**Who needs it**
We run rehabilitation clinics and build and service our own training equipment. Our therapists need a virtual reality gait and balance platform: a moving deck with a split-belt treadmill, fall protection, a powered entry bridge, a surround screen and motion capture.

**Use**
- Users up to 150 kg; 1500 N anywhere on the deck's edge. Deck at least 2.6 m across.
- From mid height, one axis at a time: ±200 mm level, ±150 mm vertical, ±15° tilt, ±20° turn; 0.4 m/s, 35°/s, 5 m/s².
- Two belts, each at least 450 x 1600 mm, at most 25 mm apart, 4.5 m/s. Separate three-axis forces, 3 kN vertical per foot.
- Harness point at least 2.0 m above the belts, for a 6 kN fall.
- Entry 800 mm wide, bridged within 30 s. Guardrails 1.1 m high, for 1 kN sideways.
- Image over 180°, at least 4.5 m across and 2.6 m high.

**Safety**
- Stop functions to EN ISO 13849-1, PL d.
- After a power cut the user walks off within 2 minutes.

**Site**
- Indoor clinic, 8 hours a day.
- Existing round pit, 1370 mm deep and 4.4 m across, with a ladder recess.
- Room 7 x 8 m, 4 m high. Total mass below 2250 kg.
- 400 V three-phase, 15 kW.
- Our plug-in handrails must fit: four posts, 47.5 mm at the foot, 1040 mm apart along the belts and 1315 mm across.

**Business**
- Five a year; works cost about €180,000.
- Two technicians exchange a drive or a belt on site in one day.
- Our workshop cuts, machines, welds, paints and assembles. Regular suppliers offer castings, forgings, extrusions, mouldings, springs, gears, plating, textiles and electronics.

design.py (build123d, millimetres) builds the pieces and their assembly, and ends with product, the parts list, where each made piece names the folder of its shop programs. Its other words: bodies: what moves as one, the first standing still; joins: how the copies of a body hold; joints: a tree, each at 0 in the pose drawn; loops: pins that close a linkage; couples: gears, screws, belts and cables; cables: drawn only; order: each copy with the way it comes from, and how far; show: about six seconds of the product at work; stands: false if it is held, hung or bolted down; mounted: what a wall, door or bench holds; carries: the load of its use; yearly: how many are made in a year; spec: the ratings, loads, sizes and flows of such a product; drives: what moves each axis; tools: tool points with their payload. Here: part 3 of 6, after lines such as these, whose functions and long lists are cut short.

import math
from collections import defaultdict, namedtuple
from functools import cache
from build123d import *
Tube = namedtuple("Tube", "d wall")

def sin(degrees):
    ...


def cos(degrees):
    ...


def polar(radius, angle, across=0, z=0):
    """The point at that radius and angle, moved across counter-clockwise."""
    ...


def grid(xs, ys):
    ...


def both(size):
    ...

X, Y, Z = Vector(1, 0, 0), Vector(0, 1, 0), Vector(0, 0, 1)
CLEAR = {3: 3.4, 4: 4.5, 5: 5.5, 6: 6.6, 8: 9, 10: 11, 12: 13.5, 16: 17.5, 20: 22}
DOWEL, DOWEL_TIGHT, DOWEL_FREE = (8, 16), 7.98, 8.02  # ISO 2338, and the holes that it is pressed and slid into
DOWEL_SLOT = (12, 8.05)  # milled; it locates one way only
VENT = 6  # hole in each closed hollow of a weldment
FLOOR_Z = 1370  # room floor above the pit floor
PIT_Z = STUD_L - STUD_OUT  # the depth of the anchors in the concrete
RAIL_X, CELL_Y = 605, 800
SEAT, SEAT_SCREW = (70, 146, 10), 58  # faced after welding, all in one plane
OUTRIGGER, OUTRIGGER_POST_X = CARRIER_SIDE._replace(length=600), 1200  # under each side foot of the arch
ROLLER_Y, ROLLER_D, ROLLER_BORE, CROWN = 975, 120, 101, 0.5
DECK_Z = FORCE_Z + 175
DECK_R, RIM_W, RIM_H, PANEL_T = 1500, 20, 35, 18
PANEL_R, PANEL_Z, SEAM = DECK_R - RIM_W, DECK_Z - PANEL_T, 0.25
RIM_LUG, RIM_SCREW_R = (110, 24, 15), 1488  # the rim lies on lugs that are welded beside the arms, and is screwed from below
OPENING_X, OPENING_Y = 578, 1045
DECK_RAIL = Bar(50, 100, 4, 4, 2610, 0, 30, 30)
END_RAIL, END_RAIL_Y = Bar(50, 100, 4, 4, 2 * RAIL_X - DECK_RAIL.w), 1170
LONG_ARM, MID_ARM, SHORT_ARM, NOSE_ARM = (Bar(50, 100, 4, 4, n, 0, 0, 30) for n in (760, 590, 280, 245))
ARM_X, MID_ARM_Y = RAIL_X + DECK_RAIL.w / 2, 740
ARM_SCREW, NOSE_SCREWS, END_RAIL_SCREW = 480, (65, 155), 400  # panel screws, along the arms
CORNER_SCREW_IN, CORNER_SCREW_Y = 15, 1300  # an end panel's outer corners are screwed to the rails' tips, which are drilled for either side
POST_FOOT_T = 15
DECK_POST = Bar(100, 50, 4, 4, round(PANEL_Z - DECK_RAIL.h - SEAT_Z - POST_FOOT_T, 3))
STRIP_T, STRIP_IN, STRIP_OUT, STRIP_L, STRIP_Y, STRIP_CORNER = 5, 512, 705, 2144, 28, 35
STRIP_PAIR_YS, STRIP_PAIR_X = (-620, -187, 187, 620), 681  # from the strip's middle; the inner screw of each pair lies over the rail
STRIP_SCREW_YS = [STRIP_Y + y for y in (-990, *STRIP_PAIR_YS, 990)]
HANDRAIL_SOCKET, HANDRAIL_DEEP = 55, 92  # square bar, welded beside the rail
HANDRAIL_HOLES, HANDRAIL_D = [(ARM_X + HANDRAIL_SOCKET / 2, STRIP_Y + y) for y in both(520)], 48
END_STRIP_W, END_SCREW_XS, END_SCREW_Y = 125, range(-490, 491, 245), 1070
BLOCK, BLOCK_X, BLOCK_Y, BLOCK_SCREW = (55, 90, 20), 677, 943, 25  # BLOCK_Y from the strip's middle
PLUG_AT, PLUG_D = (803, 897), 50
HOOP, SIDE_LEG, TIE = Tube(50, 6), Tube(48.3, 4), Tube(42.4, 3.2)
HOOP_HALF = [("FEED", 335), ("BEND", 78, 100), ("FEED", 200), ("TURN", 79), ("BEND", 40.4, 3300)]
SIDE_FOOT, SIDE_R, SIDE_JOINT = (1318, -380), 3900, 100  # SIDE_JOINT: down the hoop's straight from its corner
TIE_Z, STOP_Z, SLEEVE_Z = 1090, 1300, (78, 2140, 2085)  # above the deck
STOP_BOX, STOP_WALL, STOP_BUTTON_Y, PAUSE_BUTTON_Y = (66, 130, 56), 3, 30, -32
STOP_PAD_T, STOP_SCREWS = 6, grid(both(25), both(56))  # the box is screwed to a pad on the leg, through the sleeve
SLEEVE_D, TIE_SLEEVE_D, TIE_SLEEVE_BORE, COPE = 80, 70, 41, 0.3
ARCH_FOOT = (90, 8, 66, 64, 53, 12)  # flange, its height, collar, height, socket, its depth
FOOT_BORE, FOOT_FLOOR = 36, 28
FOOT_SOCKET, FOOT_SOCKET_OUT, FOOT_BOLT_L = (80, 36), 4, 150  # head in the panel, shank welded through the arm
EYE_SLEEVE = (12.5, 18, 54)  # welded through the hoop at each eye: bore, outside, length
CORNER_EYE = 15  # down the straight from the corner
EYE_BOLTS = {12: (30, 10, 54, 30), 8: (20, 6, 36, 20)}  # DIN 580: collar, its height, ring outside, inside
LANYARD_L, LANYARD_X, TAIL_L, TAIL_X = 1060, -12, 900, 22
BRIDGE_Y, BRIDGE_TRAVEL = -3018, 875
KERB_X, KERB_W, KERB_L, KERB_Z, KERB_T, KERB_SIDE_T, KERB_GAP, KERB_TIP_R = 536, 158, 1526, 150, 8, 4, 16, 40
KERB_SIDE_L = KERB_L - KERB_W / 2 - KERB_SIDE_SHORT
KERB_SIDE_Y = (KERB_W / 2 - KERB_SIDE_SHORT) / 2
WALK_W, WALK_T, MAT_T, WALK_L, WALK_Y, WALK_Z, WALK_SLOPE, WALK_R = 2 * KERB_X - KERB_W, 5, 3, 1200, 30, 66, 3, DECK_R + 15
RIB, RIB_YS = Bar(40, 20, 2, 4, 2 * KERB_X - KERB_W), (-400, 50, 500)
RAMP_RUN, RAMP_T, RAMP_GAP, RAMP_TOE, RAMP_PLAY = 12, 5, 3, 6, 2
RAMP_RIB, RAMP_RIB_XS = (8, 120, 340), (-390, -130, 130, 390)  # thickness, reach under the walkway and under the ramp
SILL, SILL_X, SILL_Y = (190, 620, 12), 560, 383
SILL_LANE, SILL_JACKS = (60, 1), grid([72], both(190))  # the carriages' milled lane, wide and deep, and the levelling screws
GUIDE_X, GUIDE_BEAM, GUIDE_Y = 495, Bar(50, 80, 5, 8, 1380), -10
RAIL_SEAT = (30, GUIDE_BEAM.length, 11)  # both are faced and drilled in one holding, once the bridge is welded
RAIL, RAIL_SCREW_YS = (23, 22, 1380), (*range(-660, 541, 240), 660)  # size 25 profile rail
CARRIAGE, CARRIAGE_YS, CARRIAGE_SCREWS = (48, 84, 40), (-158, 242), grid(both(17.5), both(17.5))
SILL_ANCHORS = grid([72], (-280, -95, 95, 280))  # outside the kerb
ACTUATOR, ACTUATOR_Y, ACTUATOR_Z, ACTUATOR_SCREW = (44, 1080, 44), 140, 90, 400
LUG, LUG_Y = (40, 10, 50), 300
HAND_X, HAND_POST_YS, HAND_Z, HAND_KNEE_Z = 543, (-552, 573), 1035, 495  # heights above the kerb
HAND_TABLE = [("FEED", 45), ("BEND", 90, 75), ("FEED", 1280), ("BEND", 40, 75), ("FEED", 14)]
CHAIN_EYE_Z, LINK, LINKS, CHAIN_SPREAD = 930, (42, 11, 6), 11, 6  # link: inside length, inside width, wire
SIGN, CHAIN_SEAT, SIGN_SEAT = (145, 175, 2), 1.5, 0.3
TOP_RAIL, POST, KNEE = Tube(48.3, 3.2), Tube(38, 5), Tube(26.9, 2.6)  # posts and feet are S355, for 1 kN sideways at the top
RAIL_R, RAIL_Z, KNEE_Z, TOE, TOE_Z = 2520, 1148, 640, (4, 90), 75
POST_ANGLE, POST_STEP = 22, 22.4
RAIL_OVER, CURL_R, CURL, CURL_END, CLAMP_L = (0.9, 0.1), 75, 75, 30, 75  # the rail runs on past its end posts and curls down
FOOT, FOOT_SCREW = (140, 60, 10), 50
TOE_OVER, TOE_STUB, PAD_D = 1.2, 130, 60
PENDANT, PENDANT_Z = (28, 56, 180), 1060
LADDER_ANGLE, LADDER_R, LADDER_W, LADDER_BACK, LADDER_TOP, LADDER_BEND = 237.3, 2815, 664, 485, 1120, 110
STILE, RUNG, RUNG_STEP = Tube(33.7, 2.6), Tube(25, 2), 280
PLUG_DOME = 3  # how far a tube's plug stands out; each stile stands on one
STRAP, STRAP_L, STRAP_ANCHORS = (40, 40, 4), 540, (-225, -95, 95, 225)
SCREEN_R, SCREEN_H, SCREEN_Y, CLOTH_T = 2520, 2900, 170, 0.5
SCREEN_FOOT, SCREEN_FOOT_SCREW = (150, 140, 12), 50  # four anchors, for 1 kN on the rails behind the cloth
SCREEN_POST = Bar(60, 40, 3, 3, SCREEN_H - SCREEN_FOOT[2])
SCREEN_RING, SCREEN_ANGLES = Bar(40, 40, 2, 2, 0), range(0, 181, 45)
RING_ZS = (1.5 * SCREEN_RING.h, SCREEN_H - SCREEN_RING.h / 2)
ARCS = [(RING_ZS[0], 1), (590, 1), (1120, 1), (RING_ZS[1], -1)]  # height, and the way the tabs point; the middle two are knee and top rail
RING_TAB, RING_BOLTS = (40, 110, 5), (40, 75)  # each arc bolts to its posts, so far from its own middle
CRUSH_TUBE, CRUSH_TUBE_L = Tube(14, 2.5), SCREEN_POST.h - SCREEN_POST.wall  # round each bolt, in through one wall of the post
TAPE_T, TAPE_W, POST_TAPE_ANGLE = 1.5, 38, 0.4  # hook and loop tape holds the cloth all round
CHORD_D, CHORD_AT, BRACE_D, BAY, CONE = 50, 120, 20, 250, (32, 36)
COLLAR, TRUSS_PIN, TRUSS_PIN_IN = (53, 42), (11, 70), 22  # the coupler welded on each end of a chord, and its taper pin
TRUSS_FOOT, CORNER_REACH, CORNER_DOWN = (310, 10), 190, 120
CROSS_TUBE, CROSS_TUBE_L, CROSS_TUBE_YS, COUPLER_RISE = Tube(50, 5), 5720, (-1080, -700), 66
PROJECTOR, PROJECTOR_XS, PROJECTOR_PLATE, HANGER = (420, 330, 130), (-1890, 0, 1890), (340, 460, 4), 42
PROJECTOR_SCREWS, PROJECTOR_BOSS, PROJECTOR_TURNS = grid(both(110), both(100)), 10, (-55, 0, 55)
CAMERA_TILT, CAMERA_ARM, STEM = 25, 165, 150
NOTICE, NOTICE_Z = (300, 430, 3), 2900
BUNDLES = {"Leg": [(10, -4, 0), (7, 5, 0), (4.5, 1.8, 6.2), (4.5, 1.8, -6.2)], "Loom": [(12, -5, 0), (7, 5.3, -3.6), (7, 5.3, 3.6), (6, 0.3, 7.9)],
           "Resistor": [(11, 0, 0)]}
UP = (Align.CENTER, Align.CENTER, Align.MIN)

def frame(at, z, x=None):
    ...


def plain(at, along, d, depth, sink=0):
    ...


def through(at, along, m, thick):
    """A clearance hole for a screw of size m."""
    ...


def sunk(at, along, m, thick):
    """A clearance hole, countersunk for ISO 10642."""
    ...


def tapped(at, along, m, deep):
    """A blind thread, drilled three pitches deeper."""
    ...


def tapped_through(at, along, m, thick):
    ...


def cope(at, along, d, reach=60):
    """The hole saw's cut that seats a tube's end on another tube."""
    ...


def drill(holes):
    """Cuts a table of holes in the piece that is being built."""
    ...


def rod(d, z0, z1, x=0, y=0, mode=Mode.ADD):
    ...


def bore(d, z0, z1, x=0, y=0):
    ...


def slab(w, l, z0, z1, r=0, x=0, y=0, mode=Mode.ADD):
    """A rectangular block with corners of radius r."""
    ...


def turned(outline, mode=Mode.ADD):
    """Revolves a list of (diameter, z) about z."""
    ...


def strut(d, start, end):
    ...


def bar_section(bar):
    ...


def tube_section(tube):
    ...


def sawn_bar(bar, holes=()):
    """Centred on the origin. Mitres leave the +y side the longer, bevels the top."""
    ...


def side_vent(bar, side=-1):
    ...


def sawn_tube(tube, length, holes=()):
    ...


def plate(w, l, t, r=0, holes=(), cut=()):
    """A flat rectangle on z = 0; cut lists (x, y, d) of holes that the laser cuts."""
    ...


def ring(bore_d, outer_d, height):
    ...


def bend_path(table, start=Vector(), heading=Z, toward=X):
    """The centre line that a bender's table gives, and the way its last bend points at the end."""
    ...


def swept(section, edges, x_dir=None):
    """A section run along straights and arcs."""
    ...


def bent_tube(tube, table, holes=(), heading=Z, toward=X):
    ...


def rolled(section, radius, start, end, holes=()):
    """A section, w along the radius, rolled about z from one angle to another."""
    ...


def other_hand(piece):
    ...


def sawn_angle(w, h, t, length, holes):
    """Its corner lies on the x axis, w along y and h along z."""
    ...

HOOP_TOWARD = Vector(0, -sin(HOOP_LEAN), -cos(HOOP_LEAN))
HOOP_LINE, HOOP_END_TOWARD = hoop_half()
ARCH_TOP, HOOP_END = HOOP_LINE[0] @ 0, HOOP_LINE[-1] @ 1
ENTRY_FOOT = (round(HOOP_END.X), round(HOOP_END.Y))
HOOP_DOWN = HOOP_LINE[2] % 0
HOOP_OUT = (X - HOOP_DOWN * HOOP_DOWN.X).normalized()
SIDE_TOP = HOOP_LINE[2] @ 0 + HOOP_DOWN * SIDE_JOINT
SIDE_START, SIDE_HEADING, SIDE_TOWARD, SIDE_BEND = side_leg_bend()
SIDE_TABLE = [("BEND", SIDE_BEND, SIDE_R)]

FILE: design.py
SIDE_LINE = bend_path(SIDE_TABLE, SIDE_START, SIDE_HEADING, SIDE_TOWARD)[0][0]
ENTRY_LINE = HOOP_LINE[-1]


def at_height(line, height):
    """How far along a leg's line it stands that high above the deck."""
    low, high = sorted((0, 1), key=lambda u: (line @ u).Z)
    for _ in range(40):
        middle = (low + high) / 2
        low, high = (middle, high) if (line @ middle).Z < DECK_Z + height else (low, middle)
    return middle


TIE_ENDS = [(line @ at_height(line, TIE_Z), line % at_height(line, TIE_Z)) for line in (ENTRY_LINE, SIDE_LINE)]
TIE_WAY = (TIE_ENDS[1][0] - TIE_ENDS[0][0]).normalized()
TIE_SHORT = 8  # sawn short of each leg's centre line
TIE_START = TIE_ENDS[0][0] + TIE_WAY * TIE_SHORT
TIE_L = (TIE_ENDS[1][0] - TIE_ENDS[0][0]).length - 2 * TIE_SHORT
TIE_PLACE = frame(TIE_START, TIE_WAY, Z.cross(TIE_WAY))


def flip(v):
    return Vector(-v.X, v.Y, v.Z)


def flipped(holes):
    return [h._replace(at=flip(h.at), along=flip(h.along)) for h in holes]


def within(place, holes):
    """Holes given in the product, in the coordinates of a piece that stands at place."""
    plane = Plane(place)
    return [h._replace(at=plane.to_local_coords(h.at), along=plane.to_local_coords(plane.origin + h.along)) for h in holes]


CORNER_EYE_AT = HOOP_LINE[2] @ 0 + HOOP_DOWN * CORNER_EYE
HOOP_HOLES = [plain(at + out * HOOP.d / 2, -out, EYE_SLEEVE[1] + 0.2, HOOP.d + 5)
              for at, out in ((CORNER_EYE_AT - ARCH_TOP, HOOP_OUT), (flip(CORNER_EYE_AT) - ARCH_TOP, flip(HOOP_OUT)), (Vector(), Z))]
SIDE_LEG_HOLES = within(Pos(SIDE_START), [cope(SIDE_TOP, HOOP_DOWN, HOOP.d, 85)])
TIE_HOLES = within(TIE_PLACE, [cope(*end, tube.d, 40) for end, tube in zip(TIE_ENDS, (HOOP, SIDE_LEG))])
TIE_HOLES += [plain((0, -TIE.d / 2, TIE_L / 2), Y, VENT, TIE.wall + 3)]
ARCH_FOOT_HOLES = [tapped_through((0, 0, 0), Z, 16, FOOT_FLOOR)]
STOP_PAD_HOLES = [tapped_through((x, y, STOP_PAD_T), -Z, 4, STOP_PAD_T) for x, y in STOP_SCREWS]


def stop_place():
    """On the outside of the left side leg's tube, with y up the leg."""
    u = at_height(SIDE_LINE, STOP_Z)
    up = flip(SIDE_LINE % u)
    out = up.cross(Y).normalized()
    return frame(flip(SIDE_LINE @ u) + out * SIDE_LEG.d / 2, out, up.cross(out))


STOP_PLACE = stop_place()


def make_arch_hoop():
    """Both entry legs and the top bar in one tube; the origin is the middle of the bar."""
    half = swept(tube_section(HOOP), bend_path(HOOP_HALF, Vector(), X, HOOP_TOWARD)[0])
    with BuildPart() as hoop:
        add(half)
        mirror(about=Plane.YZ)
        drill(HOOP_HOLES)
    return hoop.part


def make_eye_sleeve():
    return ring(*EYE_SLEEVE)


def make_right_arch_leg():
    return bent_tube(SIDE_LEG, SIDE_TABLE, SIDE_LEG_HOLES, SIDE_HEADING, SIDE_TOWARD)


def make_left_arch_leg():
    return other_hand(make_right_arch_leg())


def make_right_arch_tie():
    return sawn_tube(TIE, TIE_L, TIE_HOLES)


def make_left_arch_tie():
    return other_hand(make_right_arch_tie())


def make_arch_foot():
    flange, thick, collar, high, socket, deep = ARCH_FOOT
    with BuildPart() as foot:
        turned([(0, 0), (flange, 0), (flange, thick - 1), (flange - 2, thick), (collar, thick), (collar, high), (socket, high), (socket, high - deep),
                (FOOT_BORE, high - deep), (FOOT_BORE, FOOT_FLOOR), (0, FOOT_FLOOR)])
        drill(ARCH_FOOT_HOLES)
    return foot.part


def leg_sleeve(line, tube, top):
    """Wrapped round a leg, with an opening for the tie; the origin is the middle of the deck."""
    low, high = at_height(line, SLEEVE_Z[0]), at_height(line, top)
    path = Edge.make_three_point_arc(*[line @ u - Z * DECK_Z for u in (low, (low + high) / 2, high)])
    body = swept(tube_section(Tube(SLEEVE_D, (SLEEVE_D - tube.d) / 2)), [path])
    with BuildPart() as sleeve:
        add(body)
        add(strut(TIE.d + 14, *[end - Z * DECK_Z for end, _ in TIE_ENDS]), mode=Mode.SUBTRACT)
    return sleeve.part


def make_entry_sleeve():
    return leg_sleeve(ENTRY_LINE, HOOP, SLEEVE_Z[1])


def make_side_sleeve():
    return leg_sleeve(SIDE_LINE, SIDE_LEG, SLEEVE_Z[2])


def make_left_side_sleeve():
    """With a window for the stop box."""
    whole = other_hand(make_side_sleeve())
    with BuildPart() as sleeve:
        add(whole)
        with Locations(Pos(0, 0, -DECK_Z) * STOP_PLACE * Pos(0, 0, -2)):
            Box(STOP_BOX[0] + 2, STOP_BOX[1] + 2, SLEEVE_D / 2, align=UP, mode=Mode.SUBTRACT)
    return sleeve.part

def make_tie_sleeve():
    return sawn_tube(Tube(TIE_SLEEVE_D, (TIE_SLEEVE_D - TIE_SLEEVE_BORE) / 2), TIE_L, [h._replace(d=SLEEVE_D + 1, at=h.at - h.along * 30, depth=h.depth + 60) for h in TIE_HOLES[:2]])


def make_eye_bolt(d, length):
    """The collar seats on z = 0; the ring lies in the xz plane."""
    collar, high, outside, inside = EYE_BOLTS[d]
    with BuildPart() as bolt:
        with Locations(Pos(0, 0, eye_height(d)) * Rot(90, 0, 0) * Rot(0, 0, 90)):
            Torus((outside + inside) / 4, (outside - inside) / 4)
        split(bisect_by=Plane.XY.offset(1))
        turned([(0, -length), (d - 1.2, -length), (d, 0.6 - length), (d, 0), (collar, 0), (collar - 3, high), (0, high)])
    return bolt.part


def eye_height(d):
    return EYE_BOLTS[d][1] + EYE_BOLTS[d][3] / 2 + 1


def wire_loop(length, narrow, wide, wire, stretches=range(5)):
    """A wire loop in the xz plane, hanging from z = 0 down; the sizes are the inside's. Stretch 1 is its straight on the +x side."""
    r1, r2 = (narrow + wire) / 2, (wide + wire) / 2
    apart = length - (narrow + wide) / 2
    a = math.degrees(math.asin((r2 - r1) / apart))
    run = apart * cos(a)
    edges = bend_path([("BEND", 90 - a, r1), ("FEED", run), ("BEND", 180 + 2 * a, r2), ("FEED", run), ("BEND", 90 - a, r1)], Z * wire / 2, X, -Z)[0]
    return swept(tube_section(Tube(wire, 0)), [edges[k] for k in stretches])


def make_snap_hook(size, gate=False):
    wire = wire_loop(*size, [1] if gate else [2, 3, 4, 0])
    with BuildPart() as hook:
        add(wire)
    return hook.part


ADJUSTER_DROP, LANYARD_EYE = 90, 40


def make_lanyard():
    """The rope adjuster, hanging by its eye from z = 0, and the load strand with its braided cover and sewn eye."""
    end = -ADJUSTER_DROP - LANYARD_L
    eye = wire_loop(LANYARD_EYE, 14, 16, 8).rotate(Axis.Z, 90).translate((LANYARD_X, 0, end + LANYARD_EYE))
    with BuildPart() as lanyard:
        with BuildSketch(Plane.XZ) as side:
            Polygon((-14, 12), (-22, -70), (20, -ADJUSTER_DROP - 6), (58, -ADJUSTER_DROP - 15), (60, -ADJUSTER_DROP + 10), (14, 12), align=None)
            fillet(side.vertices(), 8)
            with Locations((0, -10)):
                Circle(10, mode=Mode.SUBTRACT)
            with Locations((48, -ADJUSTER_DROP)):  # eye for the release cord
                Circle(4, mode=Mode.SUBTRACT)
        extrude(amount=4, both=True)
        for d, x, z in ((30, -26, -64), (36, 20, -66)):  # roller and cam, each on a rivet
            add([strut(d, (x, -11, z), (x, 11, z)), strut(10, (x, -13, z), (x, 13, z))])
        for d, z0, z1 in ((10, -240, -64), (20, end + 110, -240), (12, end + LANYARD_EYE + 5, end + 110)):
            rod(d, z0, z1, LANYARD_X)
        add(eye)
        bore(10, -ADJUSTER_DROP - 30, -ADJUSTER_DROP, TAIL_X)
    return lanyard.part


def make_rope_tail():
    with BuildPart() as tail:
        turned([(0, 0), (10, 0), (10, 80 - TAIL_L), (20, 72 - TAIL_L), (20, -TAIL_L), (0, -TAIL_L)])
    return tail.part


def make_stop_pad():
    return plate(*STOP_BOX[:2], STOP_PAD_T, 6, STOP_PAD_HOLES)


def make_stop_box():
    """Its floor lies on z = 0; its screws go down the shafts in its corners, outside the sealed room."""
    (w, l, h), t = STOP_BOX, STOP_WALL
    with BuildPart() as box:
        slab(w, l, 0, h, 6)
        add(strut(16, (0, -l / 2, h / 2), (0, -l / 2 - 15, h / 2)))  # cable gland
        slab(w - 2 * t, l - 2 * t, t, h - t, 3, mode=Mode.SUBTRACT)
        add(strut(BUNDLES["Loom"][3][0], (0, t - l / 2, h / 2), (0, -l / 2 - 15, h / 2)), mode=Mode.SUBTRACT)
        for x, y in STOP_SCREWS:
            slab(14, 16, t, h - t, 3, x, y)
            bore(9, t, h, x, y)
            bore(CLEAR[4], 0, t, x, y)
        rod(22, h, h + 8, y=PAUSE_BUTTON_Y)
        bore(22, h - t, h, y=STOP_BUTTON_Y)
    return box.part


def make_stop_button():
    with BuildPart() as button:
        turned([(0, -20), (22, -20), (22, 0), (30, 0), (30, 14), (20, 16), (20, 22), (44, 28), (44, 36), (34, 42), (0, 44)])
    return button.part


# ---------------------------------------------------------------- deck

ARM_TOP = DECK_RAIL.h / 2


def arm_holes(bar, screws=(), sockets=()):
    """A panel's screw passes up through the top wall, its head and the driver through a larger hole in the bottom wall; a foot socket through both."""
    holes = []
    for along, top, bottom in [(s, 5.5, 12) for s in screws] + [(s, FOOT_SOCKET[1] + 0.2, FOOT_SOCKET[1] + 0.2) for s in sockets]:
        x = along - bar.length / 2
        holes += [plain((x, 0, ARM_TOP), -Z, top, bar.wall + 2), plain((x, 0, -ARM_TOP), Z, bottom, bar.wall + 2)]
    return holes


DECK_RAIL_HOLES = [tapped_through((y, 0, ARM_TOP), -Z, 6, DECK_RAIL.wall) for y in STRIP_SCREW_YS]
DECK_RAIL_HOLES += [plain((y, x, ARM_TOP), -Z, CLEAR[5], DECK_RAIL.wall + 2) for x, y in grid(both(CORNER_SCREW_IN), both(CORNER_SCREW_Y))]
END_RAIL_HOLES = arm_holes(END_RAIL, [END_RAIL.length / 2 + x for x in both(END_RAIL_SCREW)])
LONG_ARM_HOLES = arm_holes(LONG_ARM, [ARM_SCREW])
SIDE_ARM_HOLES = arm_holes(LONG_ARM, [ARM_SCREW], [SIDE_FOOT[0] - ARM_X])
MID_ARM_HOLES = arm_holes(MID_ARM, [ARM_SCREW])
ENTRY_ARM_HOLES = arm_holes(SHORT_ARM, sockets=[ENTRY_FOOT[0] - ARM_X])
NOSE_ARM_HOLES = arm_holes(NOSE_ARM, NOSE_SCREWS)
POST_FOOT_HOLES = [tapped_through((0, y, POST_FOOT_T), -Z, 10, POST_FOOT_T) for y in both(SEAT_SCREW)]
POST_SLOT_DEEP = DOWEL[1] / 2 + 2
# Three dowels locate the deck, each in a slot: two across the middle, and one lengthwise under the right side foot.
DECK_DOWELS = [*grid(both(RAIL_X), [0]), (OUTRIGGER_POST_X, SIDE_FOOT[1])]
FOOT_SOCKET_L = PANEL_T + DECK_RAIL.h + FOOT_SOCKET_OUT
HANDRAIL_DRAIN = [plain((0, 0, DECK_RAIL.h - HANDRAIL_DEEP), -Z, 12, DECK_RAIL.h - HANDRAIL_DEEP + 2)]
NOSE_Y = END_RAIL_Y + END_RAIL.w / 2
STOP_CABLE_AT = (SIDE_FOOT[0] - 10, SIDE_FOOT[1] + 62)


def make_deck_rail():
    return sawn_bar(DECK_RAIL, DECK_RAIL_HOLES)


def make_end_rail():
    return sawn_bar(END_RAIL, END_RAIL_HOLES)


def make_long_arm():
    return sawn_bar(LONG_ARM, LONG_ARM_HOLES)


def make_mid_arm():
    return sawn_bar(MID_ARM, MID_ARM_HOLES)


def make_short_arm():
    return sawn_bar(SHORT_ARM)


def make_side_arm():
    return sawn_bar(LONG_ARM, SIDE_ARM_HOLES)


def make_entry_arm():
    return sawn_bar(SHORT_ARM, ENTRY_ARM_HOLES)


def make_foot_socket():
    """The arch's foot is bolted down on its head at z = 0, metal to metal."""
    head, shank = FOOT_SOCKET
    with BuildPart() as socket:
        turned([(CLEAR[16], 0), (head, 0), (head, -PANEL_T), (shank, -PANEL_T), (shank, 1 - FOOT_SOCKET_L), (shank - 2, -FOOT_SOCKET_L), (CLEAR[16], -FOOT_SOCKET_L)])
    return socket.part


def make_handrail_socket():
    with BuildPart() as socket:
        slab(HANDRAIL_SOCKET, HANDRAIL_SOCKET, 0, DECK_RAIL.h)
        bore(HANDRAIL_D, DECK_RAIL.h - HANDRAIL_DEEP, DECK_RAIL.h)
        drill(HANDRAIL_DRAIN)
    return socket.part


def make_nose_arm():
    return sawn_bar(NOSE_ARM, NOSE_ARM_HOLES)


def make_deck_post():
    return sawn_bar(DECK_POST, side_vent(DECK_POST))


def make_post_foot():
    """The seating face is on top. All eight are faced, tapped and slotted in one holding, once the deck's frame is welded."""
    with BuildPart() as foot:
        slab(120, SEAT[1], 0, POST_FOOT_T, 10)
        with BuildSketch(Plane.XY.offset(POST_FOOT_T)):
            SlotOverall(*DOWEL_SLOT, rotation=90)
        extrude(amount=-POST_SLOT_DEEP, mode=Mode.SUBTRACT)
        drill(POST_FOOT_HOLES)
    return foot.part


PILOT, PANEL_PILOT = 2.8, 3.4  # for 4 and 4.8 mm screws in plywood


def down(x, y, d):
    return plain((x, y, PANEL_T), -Z, d, PANEL_T + 1)


def quarter_holes(end):
    """The right panel at the screen's end (1) or the entry (-1); turned over, it is the left one."""
    holes = [down(RAIL_X, y, CLEAR[6]) for y in STRIP_SCREW_YS if y * end > 0]
    holes += [down(STRIP_PAIR_X, STRIP_Y + y, PILOT) for y in STRIP_PAIR_YS if y * end > 0]
    holes += [down(BLOCK_X, STRIP_Y + end * BLOCK_Y + s, PILOT) for s in both(BLOCK_SCREW)]
    holes += [down(ARM_X + ARM_SCREW, end * y, PANEL_PILOT) for y in (-SIDE_FOOT[1], MID_ARM_Y)]
    if end < 0:
        holes += [down(*STOP_CABLE_AT, 8)]
    return holes


FRONT_PANEL_HOLES, REAR_PANEL_HOLES = quarter_holes(1), quarter_holes(-1)
END_PANEL_SCREWS = [(0, NOSE_Y + y) for y in NOSE_SCREWS] + grid(both(END_RAIL_SCREW), [END_RAIL_Y]) + grid(both(RAIL_X - CORNER_SCREW_IN), [CORNER_SCREW_Y])
END_PANEL_HOLES = [down(x, END_SCREW_Y, CLEAR[6]) for x in END_SCREW_XS] + [down(x, y, PANEL_PILOT) for x, y in END_PANEL_SCREWS]


def quarter_panel(end, holes):
    """Panels are drawn about the middle of the deck."""
    corners = [(OPENING_X, SEAM), (DECK_R, SEAM), (DECK_R, DECK_R), (RAIL_X + SEAM, DECK_R), (RAIL_X + SEAM, OPENING_Y - SEAM),
               (OPENING_X, OPENING_Y - SEAM)]
    with BuildPart() as panel:
        with BuildSketch() as outline:
            Polygon(*[(x, y * end) for x, y in corners[::end]], align=None)
            fillet(outline.vertices().sort_by_distance((RAIL_X, end * OPENING_Y))[0], 8)
            Circle(PANEL_R, mode=Mode.INTERSECT)
            with Locations(HANDRAIL_HOLES[end > 0]):
                Circle(HANDRAIL_D / 2 + 1, mode=Mode.SUBTRACT)
            with Locations(*([PLUG_AT] if end > 0 else [SIDE_FOOT, ENTRY_FOOT])):
                Circle(PLUG_D / 2 if end > 0 else FOOT_SOCKET[0] / 2 + 1, mode=Mode.SUBTRACT)
        extrude(amount=PANEL_T)
        drill(holes)
    return panel.part


def make_front_panel():
    return quarter_panel(1, FRONT_PANEL_HOLES)


def make_rear_panel():
    return quarter_panel(-1, REAR_PANEL_HOLES)


def make_end_panel():
    with BuildPart() as panel:
        with BuildSketch():
            with Locations((0, OPENING_Y + SEAM)):
                RectangleRounded(2 * (RAIL_X - SEAM), DECK_R, 8, align=(Align.CENTER, Align.MIN))
            Circle(PANEL_R, mode=Mode.INTERSECT)
        extrude(amount=PANEL_T)
        drill(END_PANEL_HOLES)
    return panel.part


# The rim's arcs meet over the arms of the side feet, which have a lug on each side; so has each nose arm.
RIM_R, RIM_Z, RIM_GAP = DECK_R - RIM_W / 2, DECK_Z - RIM_H, 0.02
RIM_JOINT = math.degrees(math.asin(-SIDE_FOOT[1] / RIM_R))
RIM_HALF, SIDE_RIM_HALF = 90 - RIM_JOINT - RIM_GAP, RIM_JOINT - RIM_GAP
LUG_SIDE = (DECK_RAIL.w + RIM_LUG[1]) / 2
RIM_LUG_HOLES = [sunk((0, 0, 0), Z, 6, RIM_LUG[2])]


def lug_lines(y):
    """How far the lugs of an arm lie from the deck's middle, if the arm lies y from it."""
    return [y + side for side in both(LUG_SIDE) if side * y > 0 or abs(y) in (0, -SIDE_FOOT[1])]


def lug_angle(line):
    return math.degrees(math.asin(line / RIM_SCREW_R))


def rim_holes(angles):
    return [tapped(polar(RIM_SCREW_R, s * a, 0, -RIM_H / 2), Z, 6, 18) for a in angles for s in both(1)]


SIDE_RIM_HOLES = rim_holes([lug_angle(-SIDE_FOOT[1] - LUG_SIDE)])
RIM_HOLES = rim_holes([lug_angle(x + LUG_SIDE) for x in (0, RAIL_X)] + [90 - lug_angle(y + LUG_SIDE) for y in (-SIDE_FOOT[1], MID_ARM_Y, -ENTRY_FOOT[1])])


def make_rim():
    return rolled(Face.make_rect(RIM_W, RIM_H), RIM_R, -RIM_HALF, RIM_HALF, RIM_HOLES)


def make_side_rim():
    return rolled(Face.make_rect(RIM_W, RIM_H), RIM_R, -SIDE_RIM_HALF, SIDE_RIM_HALF, SIDE_RIM_HOLES)


def make_rim_lug():
    """Its round nose lies under the rim, about the screw; it is drilled after welding, spotted from the rim."""
    length, w, t = RIM_LUG
    with BuildPart() as lug:
        with BuildSketch():
            Circle(w / 2)
            Rectangle(length - w / 2, w, align=(Align.MAX, Align.CENTER))
        extrude(amount=t)
        drill(RIM_LUG_HOLES)
    return lug.part


STRIP_MIDDLE = (STRIP_IN + STRIP_OUT) / 2
BLOCK_SPOTS = [(BLOCK_X, end * BLOCK_Y + s) for end in (-1, 1) for s in both(BLOCK_SCREW)]
SIDE_STRIP_HOLES = [sunk((RAIL_X - STRIP_MIDDLE, y - STRIP_Y, STRIP_T), -Z, 6, STRIP_T) for y in STRIP_SCREW_YS]
SIDE_STRIP_HOLES += [plain((x - STRIP_MIDDLE, y, STRIP_T), -Z, CLEAR[4], STRIP_T + 2, 8) for x, y in BLOCK_SPOTS + grid([STRIP_PAIR_X], STRIP_PAIR_YS)]
END_STRIP_Y = ROLLER_Y + END_STRIP_W / 2
END_STRIP_HOLES = [sunk((x, END_SCREW_Y - END_STRIP_Y, STRIP_T), -Z, 6, STRIP_T) for x in END_SCREW_XS]
BLOCK_HOLES = [plain((0, y, BLOCK[2]), -Z, CLEAR[4], BLOCK[2] + 2, 8) for y in both(BLOCK_SCREW)]


def make_side_strip():
    with BuildPart() as strip:
        with BuildSketch() as outline:
            Rectangle(STRIP_OUT - STRIP_IN, STRIP_L)
            chamfer(outline.vertices().group_by(Axis.X)[-1], STRIP_CORNER)
            with Locations(*[(x - STRIP_MIDDLE, y - STRIP_Y) for x, y in HANDRAIL_HOLES]):
                Circle(HANDRAIL_D / 2, mode=Mode.SUBTRACT)
        extrude(amount=STRIP_T)
        drill(SIDE_STRIP_HOLES)
    return strip.part


def make_end_strip():
    return plate(2 * STRIP_IN - 1, END_STRIP_W, STRIP_T, 2, END_STRIP_HOLES)


def make_border_block():
    return plate(*BLOCK, 5, BLOCK_HOLES)


def make_deck_plug():
    """Its slit skirt snaps in under the panel."""
    skirt, end = PLUG_D - 0.4, -PANEL_T - 4
    with BuildPart() as plug:
        turned([(0, 1.5), (PLUG_D + 8, 1.5), (PLUG_D + 10, 0), (skirt, 0), (skirt, -PANEL_T), (PLUG_D + 1.2, -PANEL_T), (skirt - 1, end),
                (skirt - 3, end), (skirt - 3, 0), (0, 0)])
        for w, l in ((2 * PLUG_D, 3), (3, 2 * PLUG_D)):
            slab(w, l, end, -2, mode=Mode.SUBTRACT)
    return plug.part


# ---------------------------------------------------------------- sliding bridge

KERB_TOP_HOLES = [tapped_through((HAND_X - KERB_X + x, y, KERB_T), -Z, 10, KERB_T) for x, y in grid(both(FOOT_SCREW), HAND_POST_YS)]
KERB_SIDE_H = KERB_Z - KERB_T - KERB_GAP
RAIL_SEAT_HOLES = [tapped_through((0, y, RAIL_SEAT[2]), -Z, 6, RAIL_SEAT[2]) for y in RAIL_SCREW_YS]
GUIDE_BEAM_HOLES = [plain((y, 0, -GUIDE_BEAM.h / 2), Z, 12, GUIDE_BEAM.wall + 4) for y in RAIL_SCREW_YS]  # for the seat's drill and tap to run out in
GUIDE_BEAM_HOLES += [plain((y - GUIDE_Y, 0, GUIDE_BEAM.h / 2), -Z, 16, GUIDE_BEAM.wall + 6) for y in HAND_POST_YS]  # for the tips of the posts' screws
SILL_HOLES = [sunk((GUIDE_X - SILL_X + x, y + c, 0), Z, 6, SILL[2]) for c in CARRIAGE_YS for x, y in CARRIAGE_SCREWS]
SILL_HOLES += [tapped_through((x, y, SILL[2]), -Z, 10, SILL[2]) for x, y in SILL_JACKS]
ACTUATOR_X = KERB_X + KERB_W / 2 - KERB_SIDE_T - ACTUATOR[0] / 2
LUG_SCREW_Z = 36


def make_right_kerb_top():
    with BuildPart() as top:
        with BuildSketch() as outline:
            Rectangle(KERB_W, KERB_L - KERB_W / 2, align=(Align.CENTER, Align.MAX))
            fillet(outline.vertices().group_by(Axis.Y)[-1], KERB_TIP_R)
            with Locations((0, KERB_W / 2 - KERB_L)):
                Circle(KERB_W / 2)
        extrude(outline.sketch.translate((0, KERB_L / 2)), KERB_T)
        drill(KERB_TOP_HOLES)
    return top.part


def make_left_kerb_top():
    return other_hand(make_right_kerb_top())


def make_kerb_side():
    return plate(KERB_SIDE_L, KERB_SIDE_H, KERB_SIDE_T)


def make_kerb_drive_side():
    z = ACTUATOR_Z - KERB_GAP - KERB_SIDE_H / 2
    return plate(KERB_SIDE_L, KERB_SIDE_H, KERB_SIDE_T, cut=[(ACTUATOR_Y - KERB_SIDE_Y + y, z, CLEAR[8]) for y in both(ACTUATOR_SCREW)])


def make_kerb_nose():
    return rolled(Face.make_rect(KERB_SIDE_T, KERB_SIDE_H), (KERB_W - KERB_SIDE_T) / 2, 180, 360)


def walk_plate(width, t):
    """Both ends are hollowed to the deck's curve."""
    with BuildPart() as part:
        with BuildSketch():
            Rectangle(width, 2 * WALK_L)
            with Locations(*[(0, y) for y in both(WALK_L / 2 + WALK_R)]):
                Circle(WALK_R, mode=Mode.SUBTRACT)
        extrude(amount=t)
    return part.part


def make_walkway():
    return walk_plate(WALK_W, WALK_T)


def make_walkway_mat():
    return walk_plate(WALK_W - 16, MAT_T)


def make_walkway_rib():
    return sawn_bar(RIB, side_vent(RIB))


# The ramp and its ribs are drawn from the walkway's room end, above the room floor.
RAMP_Y, WALK_END_Z = WALK_Y - WALK_L / 2 * cos(WALK_SLOPE), WALK_Z - WALK_L / 2 * sin(WALK_SLOPE)
RAMP_H = WALK_END_Z + WALK_T + MAT_T


def from_side(width, profile):
    """A profile of (y, z), extruded to both sides."""
    extrude(Face(Wire.make_polygon([(0, y, z) for y, z in profile])), width / 2, both=True)


def make_ramp():
    """Its upper end is rounded to fit the walkway's hollow end."""
    toe, flat = (RAMP_TOE - RAMP_H) * RAMP_RUN, (RAMP_GAP + RAMP_T - RAMP_H) * RAMP_RUN
    with BuildPart() as ramp:
        from_side(WALK_W - 2 * RAMP_PLAY, [(0, RAMP_H), (toe, RAMP_TOE), (toe, RAMP_GAP), (flat, RAMP_GAP), (0, RAMP_H - RAMP_T)])
        rod(2 * (WALK_R - RAMP_PLAY), 0, RAMP_H, 0, -WALK_R, Mode.INTERSECT)
    return ramp.part


def make_ramp_rib():
    """Its top follows the walkway's underside, and from where the two meet, the ramp's."""
    thick, inward, outward = RAMP_RIB
    slope = math.tan(math.radians(WALK_SLOPE))
    meet = (WALK_T + MAT_T - RAMP_T) / (slope - 1 / RAMP_RUN)
    with BuildPart() as rib:
        from_side(thick, [(inward, WALK_END_Z + slope * inward), (meet, WALK_END_Z + slope * meet), (-outward, RAMP_H - RAMP_T - outward / RAMP_RUN),
                          (-outward, RAMP_GAP), (inward, RAMP_GAP)])
    return rib.part


def make_guide_beam():
    return sawn_bar(GUIDE_BEAM, GUIDE_BEAM_HOLES)


def make_rail_seat():
    """The rail's face is on top."""
    return plate(*RAIL_SEAT, holes=RAIL_SEAT_HOLES)


def make_right_sill():
    """It hangs on its carriages, true to the rail, while the bridge is levelled on the set screws; then it is grouted and anchored."""
    (w, l, t), (wide, deep) = SILL, SILL_LANE
    with BuildPart() as sill:
        slab(w, l, 0, t, 10)
        slab(wide, l, t - deep, t, x=(wide - w) / 2, mode=Mode.SUBTRACT)
        for x, y in SILL_ANCHORS:
            bore(CLEAR[12], 0, t, x, y)
        drill(SILL_HOLES)
    return sill.part


def make_left_sill():
    return other_hand(make_right_sill())


def make_drive_lug():
    return plate(LUG[0], LUG[2], LUG[1], cut=[(0, LUG_SCREW_Z - SILL[2] - LUG[2] / 2, CLEAR[8])])


def rail_section():
    w, h, _ = RAIL
    half = [(w / 2, 0), (w / 2, 7), (w / 2 - 3.2, 10), (w / 2 - 3.2, 15), (w / 2, 18), (w / 2, h)]
    return half + [(-x, z) for x, z in half[::-1]]


def make_guide_rail():
    """Seats on z = 0 and runs along y."""
    with BuildPart() as rail:
        extrude(Face(Wire.make_polygon([(x, 0, z) for x, z in rail_section()])), RAIL[2] / 2, both=True)
        for y in RAIL_SCREW_YS:
            bore(7, 0, RAIL[1], 0, y)
            bore(11, RAIL[1] - 9, RAIL[1], 0, y)
    return rail.part


def make_carriage():
    w, l, h = CARRIAGE
    with BuildPart() as carriage:
        slab(w, l, 5.5, h)
        track = Wire.make_polygon([(x, 0, z) for x, z in rail_section()]).offset_2d(0.02, Kind.INTERSECTION)
        extrude(Face(track), l, both=True, mode=Mode.SUBTRACT)
        for x, y in CARRIAGE_SCREWS:
            bore(6, h - 8, h, x, y)
    return carriage.part


SLIDER_L, SLIDER_Y = 60, SILL_Y + LUG_Y - LUG[1] / 2 - 30


def make_bridge_actuator():
    """Slotted profile with its spindle inside and the gear motor at the rear end; centred on the origin, along y."""
    w, l, h = ACTUATOR
    front = SLIDER_Y - ACTUATOR_Y + SLIDER_L / 2
    with BuildPart() as actuator:
        slab(w, l, -h / 2, h / 2)
        add(strut(w - 2, (0, -l / 2 - 120, 0), (0, 1 - l / 2, 0)))
        for wide, z0, z1 in ((26.1, -14.05, 14.05), (14.1, -h / 2, 0)):
            slab(wide, BRIDGE_TRAVEL + SLIDER_L, z0, z1, y=front - (BRIDGE_TRAVEL + SLIDER_L) / 2, mode=Mode.SUBTRACT)
        for y in both(ACTUATOR_SCREW):
            add(strut(8, (w / 2 - 8, y, 0), (w / 2, y, 0)), mode=Mode.SUBTRACT)
    return actuator.part


def make_actuator_slider():
    z = LUG_SCREW_Z - ACTUATOR_Z
    with BuildPart() as slider:
        slab(26, SLIDER_L, -14, 14)
        slab(14, SLIDER_L, z, 0)
        slab(24, SLIDER_L, z - 12, z + 14)
        add(strut(8, (0, SLIDER_L / 2 - 18, z), (0, SLIDER_L / 2, z)), mode=Mode.SUBTRACT)
    return slider.part


# ---------------------------------------------------------------- rails and ladder

POST_SHORT = 10  # posts and knee rails are sawn short of the centre line that they meet
HAND_POST_L, RAIL_POST_L = HAND_Z - FOOT[2] - POST_SHORT, RAIL_Z - FOOT[2] - POST_SHORT
HAND_POST_HOLES = [cope((0, 0, HAND_POST_L + POST_SHORT), Y, TOP_RAIL.d, 30)]
ENTRY_POST_HOLES = HAND_POST_HOLES + [tapped_through((0, -POST.d / 2, CHAIN_EYE_Z - FOOT[2]), Y, 8, POST.wall + 1)]
RAIL_POST_HOLES = [cope((0, 0, RAIL_POST_L + POST_SHORT), Y, TOP_RAIL.d, 30)]
HAND_KNEE_L = HAND_POST_YS[1] - HAND_POST_YS[0] - 2 * POST_SHORT
HAND_KNEE_HOLES = [cope((0, 0, z), Y, POST.d, 20) for z in (-POST_SHORT, HAND_KNEE_L + POST_SHORT)]
HAND_KNEE_HOLES += [plain((0, -KNEE.d / 2, HAND_KNEE_L / 2), Y, 4, KNEE.wall + 2)]
KNEE_END = math.degrees(POST_SHORT / RAIL_R)
KNEE_HOLES = [cope(polar(RAIL_R, a), Z, POST.d, 20) for a in (0, POST_STEP)]
KNEE_HOLES += [plain(polar(RAIL_R, POST_STEP / 2, 0, -KNEE.d / 2), Z, 4, KNEE.wall + 2)]
TOE_R = RAIL_R + POST.d / 2 + TOE[0] / 2


def make_foot():
    with BuildPart() as foot:
        with BuildSketch():
            SlotOverall(*FOOT[:2])
            with Locations((-FOOT_SCREW, 0), (0, 0), (FOOT_SCREW, 0)):  # the middle hole vents the post
                Circle(CLEAR[10] / 2, mode=Mode.SUBTRACT)
        extrude(amount=FOOT[2])
    return foot.part


def make_handrail():
    return bent_tube(TOP_RAIL, HAND_TABLE, toward=Y)


def make_hand_post():
    return sawn_tube(POST, HAND_POST_L, HAND_POST_HOLES)


def make_entry_post():
    return sawn_tube(POST, HAND_POST_L, ENTRY_POST_HOLES)


def make_hand_knee_rail():
    return sawn_tube(KNEE, HAND_KNEE_L, HAND_KNEE_HOLES)


def make_rail_post():
    return sawn_tube(POST, RAIL_POST_L, RAIL_POST_HOLES)


def make_knee_rail():
    return rolled(tube_section(KNEE), RAIL_R, KNEE_END, POST_STEP - KNEE_END, KNEE_HOLES)


def rail_table(hand):
    """From the curl at the bridge's side to the curl at the screen; hand is 1 on the right and -1 on the left."""
    curl = ("BEND", CURL, CURL_R)
    return [("FEED", CURL_END), curl, ("FEED", CLAMP_L), ("TURN", 90 * hand), ("BEND", 3 * POST_STEP + sum(RAIL_OVER), RAIL_R),
            ("FEED", CLAMP_L), ("TURN", -90 * hand), curl, ("FEED", CURL_END)]


RAIL_HEADING, RAIL_TOWARD = Vector(0, cos(CURL), sin(CURL)), Vector(0, sin(CURL), -cos(CURL))


def make_right_top_rail():
    return bent_tube(TOP_RAIL, rail_table(1), heading=RAIL_HEADING, toward=RAIL_TOWARD)


def make_left_top_rail():
    return other_hand(make_right_top_rail())


def toe_board(span):
    return rolled(Face.make_rect(*TOE), TOE_R, -TOE_OVER, span + TOE_OVER)


def make_long_toe_board():
    return toe_board(3 * POST_STEP)


def make_short_toe_board():
    return toe_board(2 * POST_STEP)


def make_toe_plate():
    return plate(TOE_STUB, TOE[1], TOE[0], 3)


def make_head_pad():
    return rolled(tube_section(Tube(PAD_D, (PAD_D - TOP_RAIL.d) / 2)), RAIL_R, 0.7, POST_STEP - 0.7)


def make_tube_plug(tube):
    """Its ribs are larger than the tube's bore."""
    core, rib = tube.d - 2 * tube.wall - 3, tube.d - 2 * tube.wall + 0.6
    ribs = [point for z in (-4, -8, -12) for point in ((core, z + 1), (rib, z + 1), (rib, z + 0.4), (core, z))]
    with BuildPart() as plug:
        turned([(0, PLUG_DOME), (core, 2), (tube.d, 1), (tube.d, 0), (core, 0), *ribs, (core - 2, -12), (core - 2, 1), (0, 2)])
    return plug.part


def ladder_table():
    """From the pit floor up the stile, over the hoop and down to the room floor behind."""
    rise, knee = LADDER_TOP - 5, 40
    lean = math.degrees(math.atan2(LADDER_BACK / 2 - LADDER_BEND, rise - LADDER_BEND))
    up = (rise - knee - 300 * sin(lean) - LADDER_BEND * (1 - sin(lean))) / cos(lean)
    back = (rise - 9 - LADDER_BEND * (1 - sin(lean))) / cos(lean)
    return [("FEED", FLOOR_Z + knee - PLUG_DOME), ("BEND", lean, 300), ("FEED", up), ("BEND", 180 - 2 * lean, LADDER_BEND), ("FEED", back)]


RUNG_L = LADDER_W - 2 * POST_SHORT + 4
RUNG_HOLES = [cope((0, 0, (RUNG_L + s) / 2), Y, STILE.d, 20) for s in both(LADDER_W)] + [plain((0, -RUNG.d / 2, RUNG_L / 2), Y, 4, RUNG.wall + 2)]
STRAP_HOLES = [through((x, 24, STRAP[2]), -Z, 10, STRAP[2]) for x in STRAP_ANCHORS]


def make_ladder_stile():
    return bent_tube(STILE, ladder_table())


def make_rung():
    return sawn_tube(RUNG, RUNG_L, RUNG_HOLES)


def make_ladder_strap():
    return sawn_angle(*STRAP, STRAP_L, STRAP_HOLES)


def make_chain(first=0, last=LINKS):
    """Those links of a straight strand that hangs from z = 0; the even ones lie in the xz plane."""
    length, wide, wire = LINK
    link = wire_loop(length, wide, wide, wire)
    with BuildPart() as chain:
        add([link.rotate(Axis.Z, 90 * k).translate((0, 0, -k * (length + 0.5))) for k in range(first, last)])
    return chain.part


CHAIN_L = LINKS * LINK[0] + (LINKS - 1) * 0.5
CHAIN_GAP = 15  # between the two strands on the hook
SIGN_LINKS = 3  # from strand to strand, along the sign's top
SIGN_HOLES = [(x, SIGN[1] / 2 - 8, 10) for x in both(CHAIN_GAP / 2 + CHAIN_L * sin(CHAIN_SPREAD))]


def make_sign():
    return plate(*SIGN, 5, cut=SIGN_HOLES)


# ---------------------------------------------------------------- screen and truss

RING_R = SCREEN_R + SCREEN_RING.w / 2
RING_END = math.degrees(math.asin((SCREEN_POST.h / 2 + RING_TAB[2]) / SCREEN_R))
RING_HOLES = [plain(polar(RING_R + SCREEN_RING.w / 2, 22.5), polar(-1, 22.5), VENT, SCREEN_RING.wall + 2)]


RING_BOLT_ZS = [z + way * bolt for z, way in ARCS for bolt in RING_BOLTS]
SCREEN_POST_HOLES = [through((z - SCREEN_FOOT[2] - SCREEN_POST.length / 2, (RING_TAB[0] - SCREEN_POST.w) / 2, SCREEN_POST.h / 2), -Z, 8, SCREEN_POST.h)
                     for z in RING_BOLT_ZS]
SCREEN_POST_HOLES += [plain(h.at, h.along, CRUSH_TUBE.d + 0.25, SCREEN_POST.wall + 2) for h in SCREEN_POST_HOLES]
TAB_RING = (SCREEN_RING.h - RING_TAB[1]) / 2  # where the ring's middle lies on its tab
CLOTH_R, POST_TAPE_L = SCREEN_R - TAPE_T, RING_ZS[1] - RING_ZS[0] - SCREEN_RING.h


def make_screen_cloth():
    return rolled(Face.make_rect(CLOTH_T, SCREEN_H), CLOTH_R - CLOTH_T / 2, 0, 180)


def make_tape(height, angle):
    return rolled(Face.make_rect(TAPE_T, height), SCREEN_R - TAPE_T / 2, 0, angle)


def make_ring_tab():
    return plate(*RING_TAB, cut=[(0, TAB_RING + bolt, CLEAR[8]) for bolt in RING_BOLTS])


def make_screen_ring():
    return rolled(bar_section(SCREEN_RING), RING_R, RING_END, 45 - RING_END, RING_HOLES)


def make_screen_post():
    return sawn_bar(SCREEN_POST, SCREEN_POST_HOLES)


def make_crush_tube():
    return sawn_tube(CRUSH_TUBE, CRUSH_TUBE_L)


def make_screen_foot():
    return plate(*SCREEN_FOOT, 8, cut=[(x, y, CLEAR[10]) for x, y in grid(both(SCREEN_FOOT_SCREW), both(SCREEN_FOOT_SCREW))])


CHORDS = [(CHORD_AT, CHORD_AT), (-CHORD_AT, CHORD_AT), (-CHORD_AT, -CHORD_AT), (CHORD_AT, -CHORD_AT)]


def brace(a, b):
    """Between points on two chords along z, ending inside them."""
    a, b = Vector(a), Vector(b)
    step = (b - a) * (16 / (2 * CHORD_AT))
    return strut(BRACE_D, a + step, b - step)


def cone(at, way):
    """The conical coupler."""
    return Solid.make_cone(CONE[0] / 2, CONE[0] / 2 - 2, CONE[1], Plane(at, z_dir=way))


def chord_end(at, inward, across):
    """The collar on a chord's end, and the two ends of the pin that locks the coupler in it."""
    at, (d, length) = Vector(at), TRUSS_PIN
    pin = at + inward * TRUSS_PIN_IN
    return [strut(COLLAR[0], at, at + inward * COLLAR[1]), strut(d, pin - across * length / 2, pin + across * length / 2)]


def truss_nodes(length):
    """Where the diagonals meet the chords."""
    bays = round((length - 200) / BAY)
    return [100 + (length - 200) * n / max(bays, 1) for n in range(bays + 1)]

def make_truss(length):
    """Along z from 0; sockets at its start, couplers at its end."""
    nodes = truss_nodes(length)
    sides = list(zip(CHORDS, CHORDS[1:] + CHORDS[:1]))
    with BuildPart() as truss:
        for x, y in CHORDS:
            rod(CHORD_D, 0, length, x, y)
        braces = [brace((*a, z), (*b, z)) for a, b in sides for z in (65, length - 65)]
        for k, pair in enumerate(sides):
            for n, (z0, z1) in enumerate(zip(nodes, nodes[1:])):
                a, b = pair[::1 - 2 * ((k + n) % 2)]
                braces.append(brace((*a, z0 + 8), (*b, z1 - 8)))
        add([solid for x, y in CHORDS for z, way in ((0, Z), (length, -Z)) for solid in chord_end((x, y, z), way, Vector(x, -y).normalized())])
        add(braces + [cone((x, y, length), Z) for x, y in CHORDS])
        add([cone((x, y, 0), Z) for x, y in CHORDS], mode=Mode.SUBTRACT)
    return truss.part


def make_truss_corner():
    """A box corner with couplers towards +x, and sockets towards +y and down."""
    a, out, under = CHORD_AT, CORNER_REACH, -CHORD_AT - CORNER_DOWN
    pairs = grid(both(a), both(a))
    with BuildPart() as corner:
        with Locations(*[(x, y, z) for x, y in pairs for z in both(a)]):
            Box(CHORD_D + 2, CHORD_D + 2, CHORD_D + 2)
        add([strut(CHORD_D, (-a, u, v), (out, u, v)) for u, v in pairs])
        add([strut(CHORD_D - 0.4, (u, -a, v), (u, out, v)) for u, v in pairs])
        add([strut(CHORD_D - 0.8, (u, v, a), (u, v, under)) for u, v in pairs])
        for u, v in pairs:
            slant = math.copysign(1, u * v)
            add(chord_end((out, u, v), -X, (Y - Z * slant).normalized()) + chord_end((u, out, v), -Y, (X - Z * slant).normalized())
                + chord_end((u, v, under), Z, (X - Y * slant).normalized()))
        add([cone((out, u, v), X) for u, v in pairs])
        add([cone((u, out, v), -Y) for u, v in pairs] + [cone((u, v, under), Z) for u, v in pairs], mode=Mode.SUBTRACT)
    return corner.part


def make_truss_foot():
    w, t = TRUSS_FOOT
    with BuildPart() as foot:
        slab(w, w, 0, t, 25)
        add([cone((x, y, t), Z) for x, y in CHORDS])
        for x in both(60):
            bore(CLEAR[12], 0, t, x)
    return foot.part


def make_cross_tube():
    return sawn_tube(CROSS_TUBE, CROSS_TUBE_L)


def jaw(at, along, mouth):
    """The body of a tube clamp, 30 wide, open towards mouth."""
    with BuildPart(mode=Mode.PRIVATE) as part:
        with BuildSketch(Plane(at, x_dir=mouth, z_dir=along)):
            Circle(CHORD_D / 2 + 8)
            Rectangle(20, CHORD_D + 16, align=(Align.MIN, Align.CENTER))
            with Locations((20, 0)):
                Rectangle(40, 2 * CHORD_D, align=(Align.MIN, Align.CENTER), mode=Mode.SUBTRACT)
            Circle(CHORD_D / 2, mode=Mode.SUBTRACT)
            Rectangle(40, CHORD_D, align=(Align.MIN, Align.CENTER), mode=Mode.SUBTRACT)
        extrude(amount=15, both=True)
    return part.part


def make_cross_coupler():
    """Grips a chord along y and, above it, a tube along x."""
    jaws = jaw((0, 0, 0), Y, -Z), jaw((0, 0, COUPLER_RISE), X, Z)
    with BuildPart() as coupler:
        add(jaws)
        rod(24, CHORD_D / 2 + 2, COUPLER_RISE - CHORD_D / 2 - 2)
    return coupler.part


def make_half_coupler():
    """Grips a tube along x from the +y side; an M8 thread lies in its foot, HANGER below."""
    body = jaw((0, 0, 0), X, -Y)
    with BuildPart() as coupler:
        add(body)
        rod(26, -HANGER, -CHORD_D / 2 - 2)
        bore(8, -HANGER, 14 - HANGER)
    return coupler.part


HANGER_SCREWS = both((CROSS_TUBE_YS[1] - CROSS_TUBE_YS[0]) / 2)


def make_projector_plate():
    spots = [polar(x, turn, y) for turn in PROJECTOR_TURNS for x, y in PROJECTOR_SCREWS]
    return plate(*PROJECTOR_PLATE, 20, cut=[(p.X, p.Y, CLEAR[6]) for p in spots] + [(0, y, CLEAR[8]) for y in HANGER_SCREWS])


def make_projector():
    """Hangs under z = 0 and looks along +y."""
    w, l, h = PROJECTOR
    with BuildPart() as projector:
        slab(w, l, -h, -PROJECTOR_BOSS, 30)
        add(strut(96, (90, l / 2 - 5, -h / 2), (90, l / 2 + 45, -h / 2)))
        add(strut(80, (90, l / 2 + 35, -h / 2), (90, l / 2 + 45, -h / 2)), mode=Mode.SUBTRACT)
        with Locations(*[(x, -l / 2, -h / 2) for x in range(-140, 141, 40)]):
            Box(16, 8, h - 50, mode=Mode.SUBTRACT)
        for x, y in PROJECTOR_SCREWS:
            rod(20, -PROJECTOR_BOSS, 0, x, y)
            bore(6, -PROJECTOR_BOSS, 0, x, y)
    return projector.part


def make_notice():
    return plate(*NOTICE, 4, cut=[(x, 0, CLEAR[8]) for x in both(CHORD_AT)])


def make_camera_clamp():
    """Grips a chord along x from the -y side; its stem points down."""
    body = jaw((0, 0, 0), X, Y)
    with BuildPart() as clamp:
        add(body)
        rod(30, -70, -CHORD_D / 2 - 2)
        rod(16, -STEM - 25, -70)
        add(strut(10, (0, -CHORD_D / 2 - 3, 0), (0, -80, 0)))
        add(strut(16, (-35, -80, 0), (35, -80, 0)))  # tommy bar
    return clamp.part


CAMERA_SEAT = Pos(CAMERA_ARM, 0, -45) * Rot(-CAMERA_TILT, 0, 0)


def make_camera_head():
    """A three-way head about the stem on z, with two handles and the camera's plate on +x."""
    with BuildPart() as head:
        rod(44, -25, 25)
        add(strut(30, (0, 0, -8), (70, 0, -52)))
        add(strut(26, (60, 0, -52), (CAMERA_ARM - 20, 0, -65)))
        add(strut(12, (10, 0, 0), (-20, -70, -30)))
        add(strut(26, (-20, -70, -30), (-35, -115, -75)))
        add(strut(12, (0, 0, 5), (-60, 5, 10)))
        add(strut(26, (-55, 5, 10), (-115, 10, 15)))
        with Locations(CAMERA_SEAT):
            Box(80, 70, 32, align=(Align.CENTER, Align.CENTER, Align.MAX))
            Cylinder(6.35 / 2, 6, align=UP)  # 1/4-20 tripod screw
        bore(16, -60, 60)
    return head.part


def make_camera():
    """Stands on z = 0 and looks along +y, through the ring of its strobe, which hangs on a flared hood with a window."""
    with BuildPart() as camera:
        slab(88, 100, 0, 92, 8)
        add(strut(56, (0, 45, 52), (0, 150, 52)))
        with BuildSketch(Plane.XZ.offset(-150)):
            with Locations((0, 52)):
                RectangleRounded(135, 135, 24)
        extrude(amount=24)
        hood = []
        for y, w, low, top in ((40, 88, 40, 92), (128, 118, 100, 116)):
            hood.append(Face(Wire.make_polygon([(x, y, z) for x, z in ((-w / 2, low), (-w / 2, top), (w / 2, top), (w / 2, low), (w / 2 - 5, low),
                                                                      (w / 2 - 5, top - 5), (5 - w / 2, top - 5), (5 - w / 2, low))])))
        loft(hood)
        slab(76, 44, 90, 120, 5, y=98, mode=Mode.SUBTRACT)
        add(strut(44, (0, 130, 52), (0, 150, 52)), mode=Mode.SUBTRACT)
        with Locations((0, 18, 92)):  # one band of vents across the top
            with GridLocations(7, 0, 10, 1):
                Box(4, 18, 6, mode=Mode.SUBTRACT)
        with Locations(*[(x, -50, 68) for x in both(18)]):  # and two in the back, over the sockets
            Box(26, 6, 10, mode=Mode.SUBTRACT)
        bore(6.35, 0, 8)
    return camera.part


def make_pendant():
    """The bridge's hand control in its holster; the clip grips a post on the z axis and the buttons look along +x."""
    w, l, h = PENDANT
    with BuildPart() as pendant:
        with BuildSketch(Plane.YZ.offset(-w / 2)) as face:
            with Locations((POST.d / 2 + 14 + l / 2, 0)):
                Polygon((-l / 2, 0), (-l / 2, -h / 2), (-l / 4, -h), (l / 4, -h), (l / 2, -h / 2), (l / 2, 0), align=None)
            fillet(face.vertices(), 10)
        extrude(amount=w)
        slab(20, 20, -45, -15, y=POST.d / 2 + 8)
        rod(POST.d + 8, -45, -15)
        bore(POST.d, -45, -15)
        slab(POST.d, POST.d, -45, -15, y=-POST.d / 2, mode=Mode.SUBTRACT)
        with Locations(*[(w / 2, POST.d / 2 + 14 + l / 2, -z) for z in (35, 75)]):
            Box(6, 40, 26)
    return pendant.part


# ---------------------------------------------------------------- where every copy sits, and the order of assembly

PLACES, BODIES, JOINS, MOUNTED, JOINTS, COUPLES, LOOPS, DRIVES, CABLES = defaultdict(list), defaultdict(list), [], [], [], [], [], [], []
HERE, OVER, PIT_FLOOR = Location(), Rot(0, 180, 0), Pos(0, 0, PIT_Z)
SCREW_KINDS = {"Cap screw": "ISO4762", "Sunk screw": "ISO10642", "Button screw": "ISO7380", "Bolt": "ISO4017", "Anchor bolt": "ISO4017",
               "Set screw": "ISO4026", "Wood screw": "WOOD", "Tapping screw": "TAPPING"}


def numbers(v):
    return [round(n, 6) for n in v]


def mirrored(place):
    """The place of the left-hand twin."""
    plane = Plane(place)
    return frame(flip(plane.origin), flip(plane.z_dir), -flip(plane.x_dir))


def sides(place):
    return (("Right", place), ("Left", mirrored(place)))
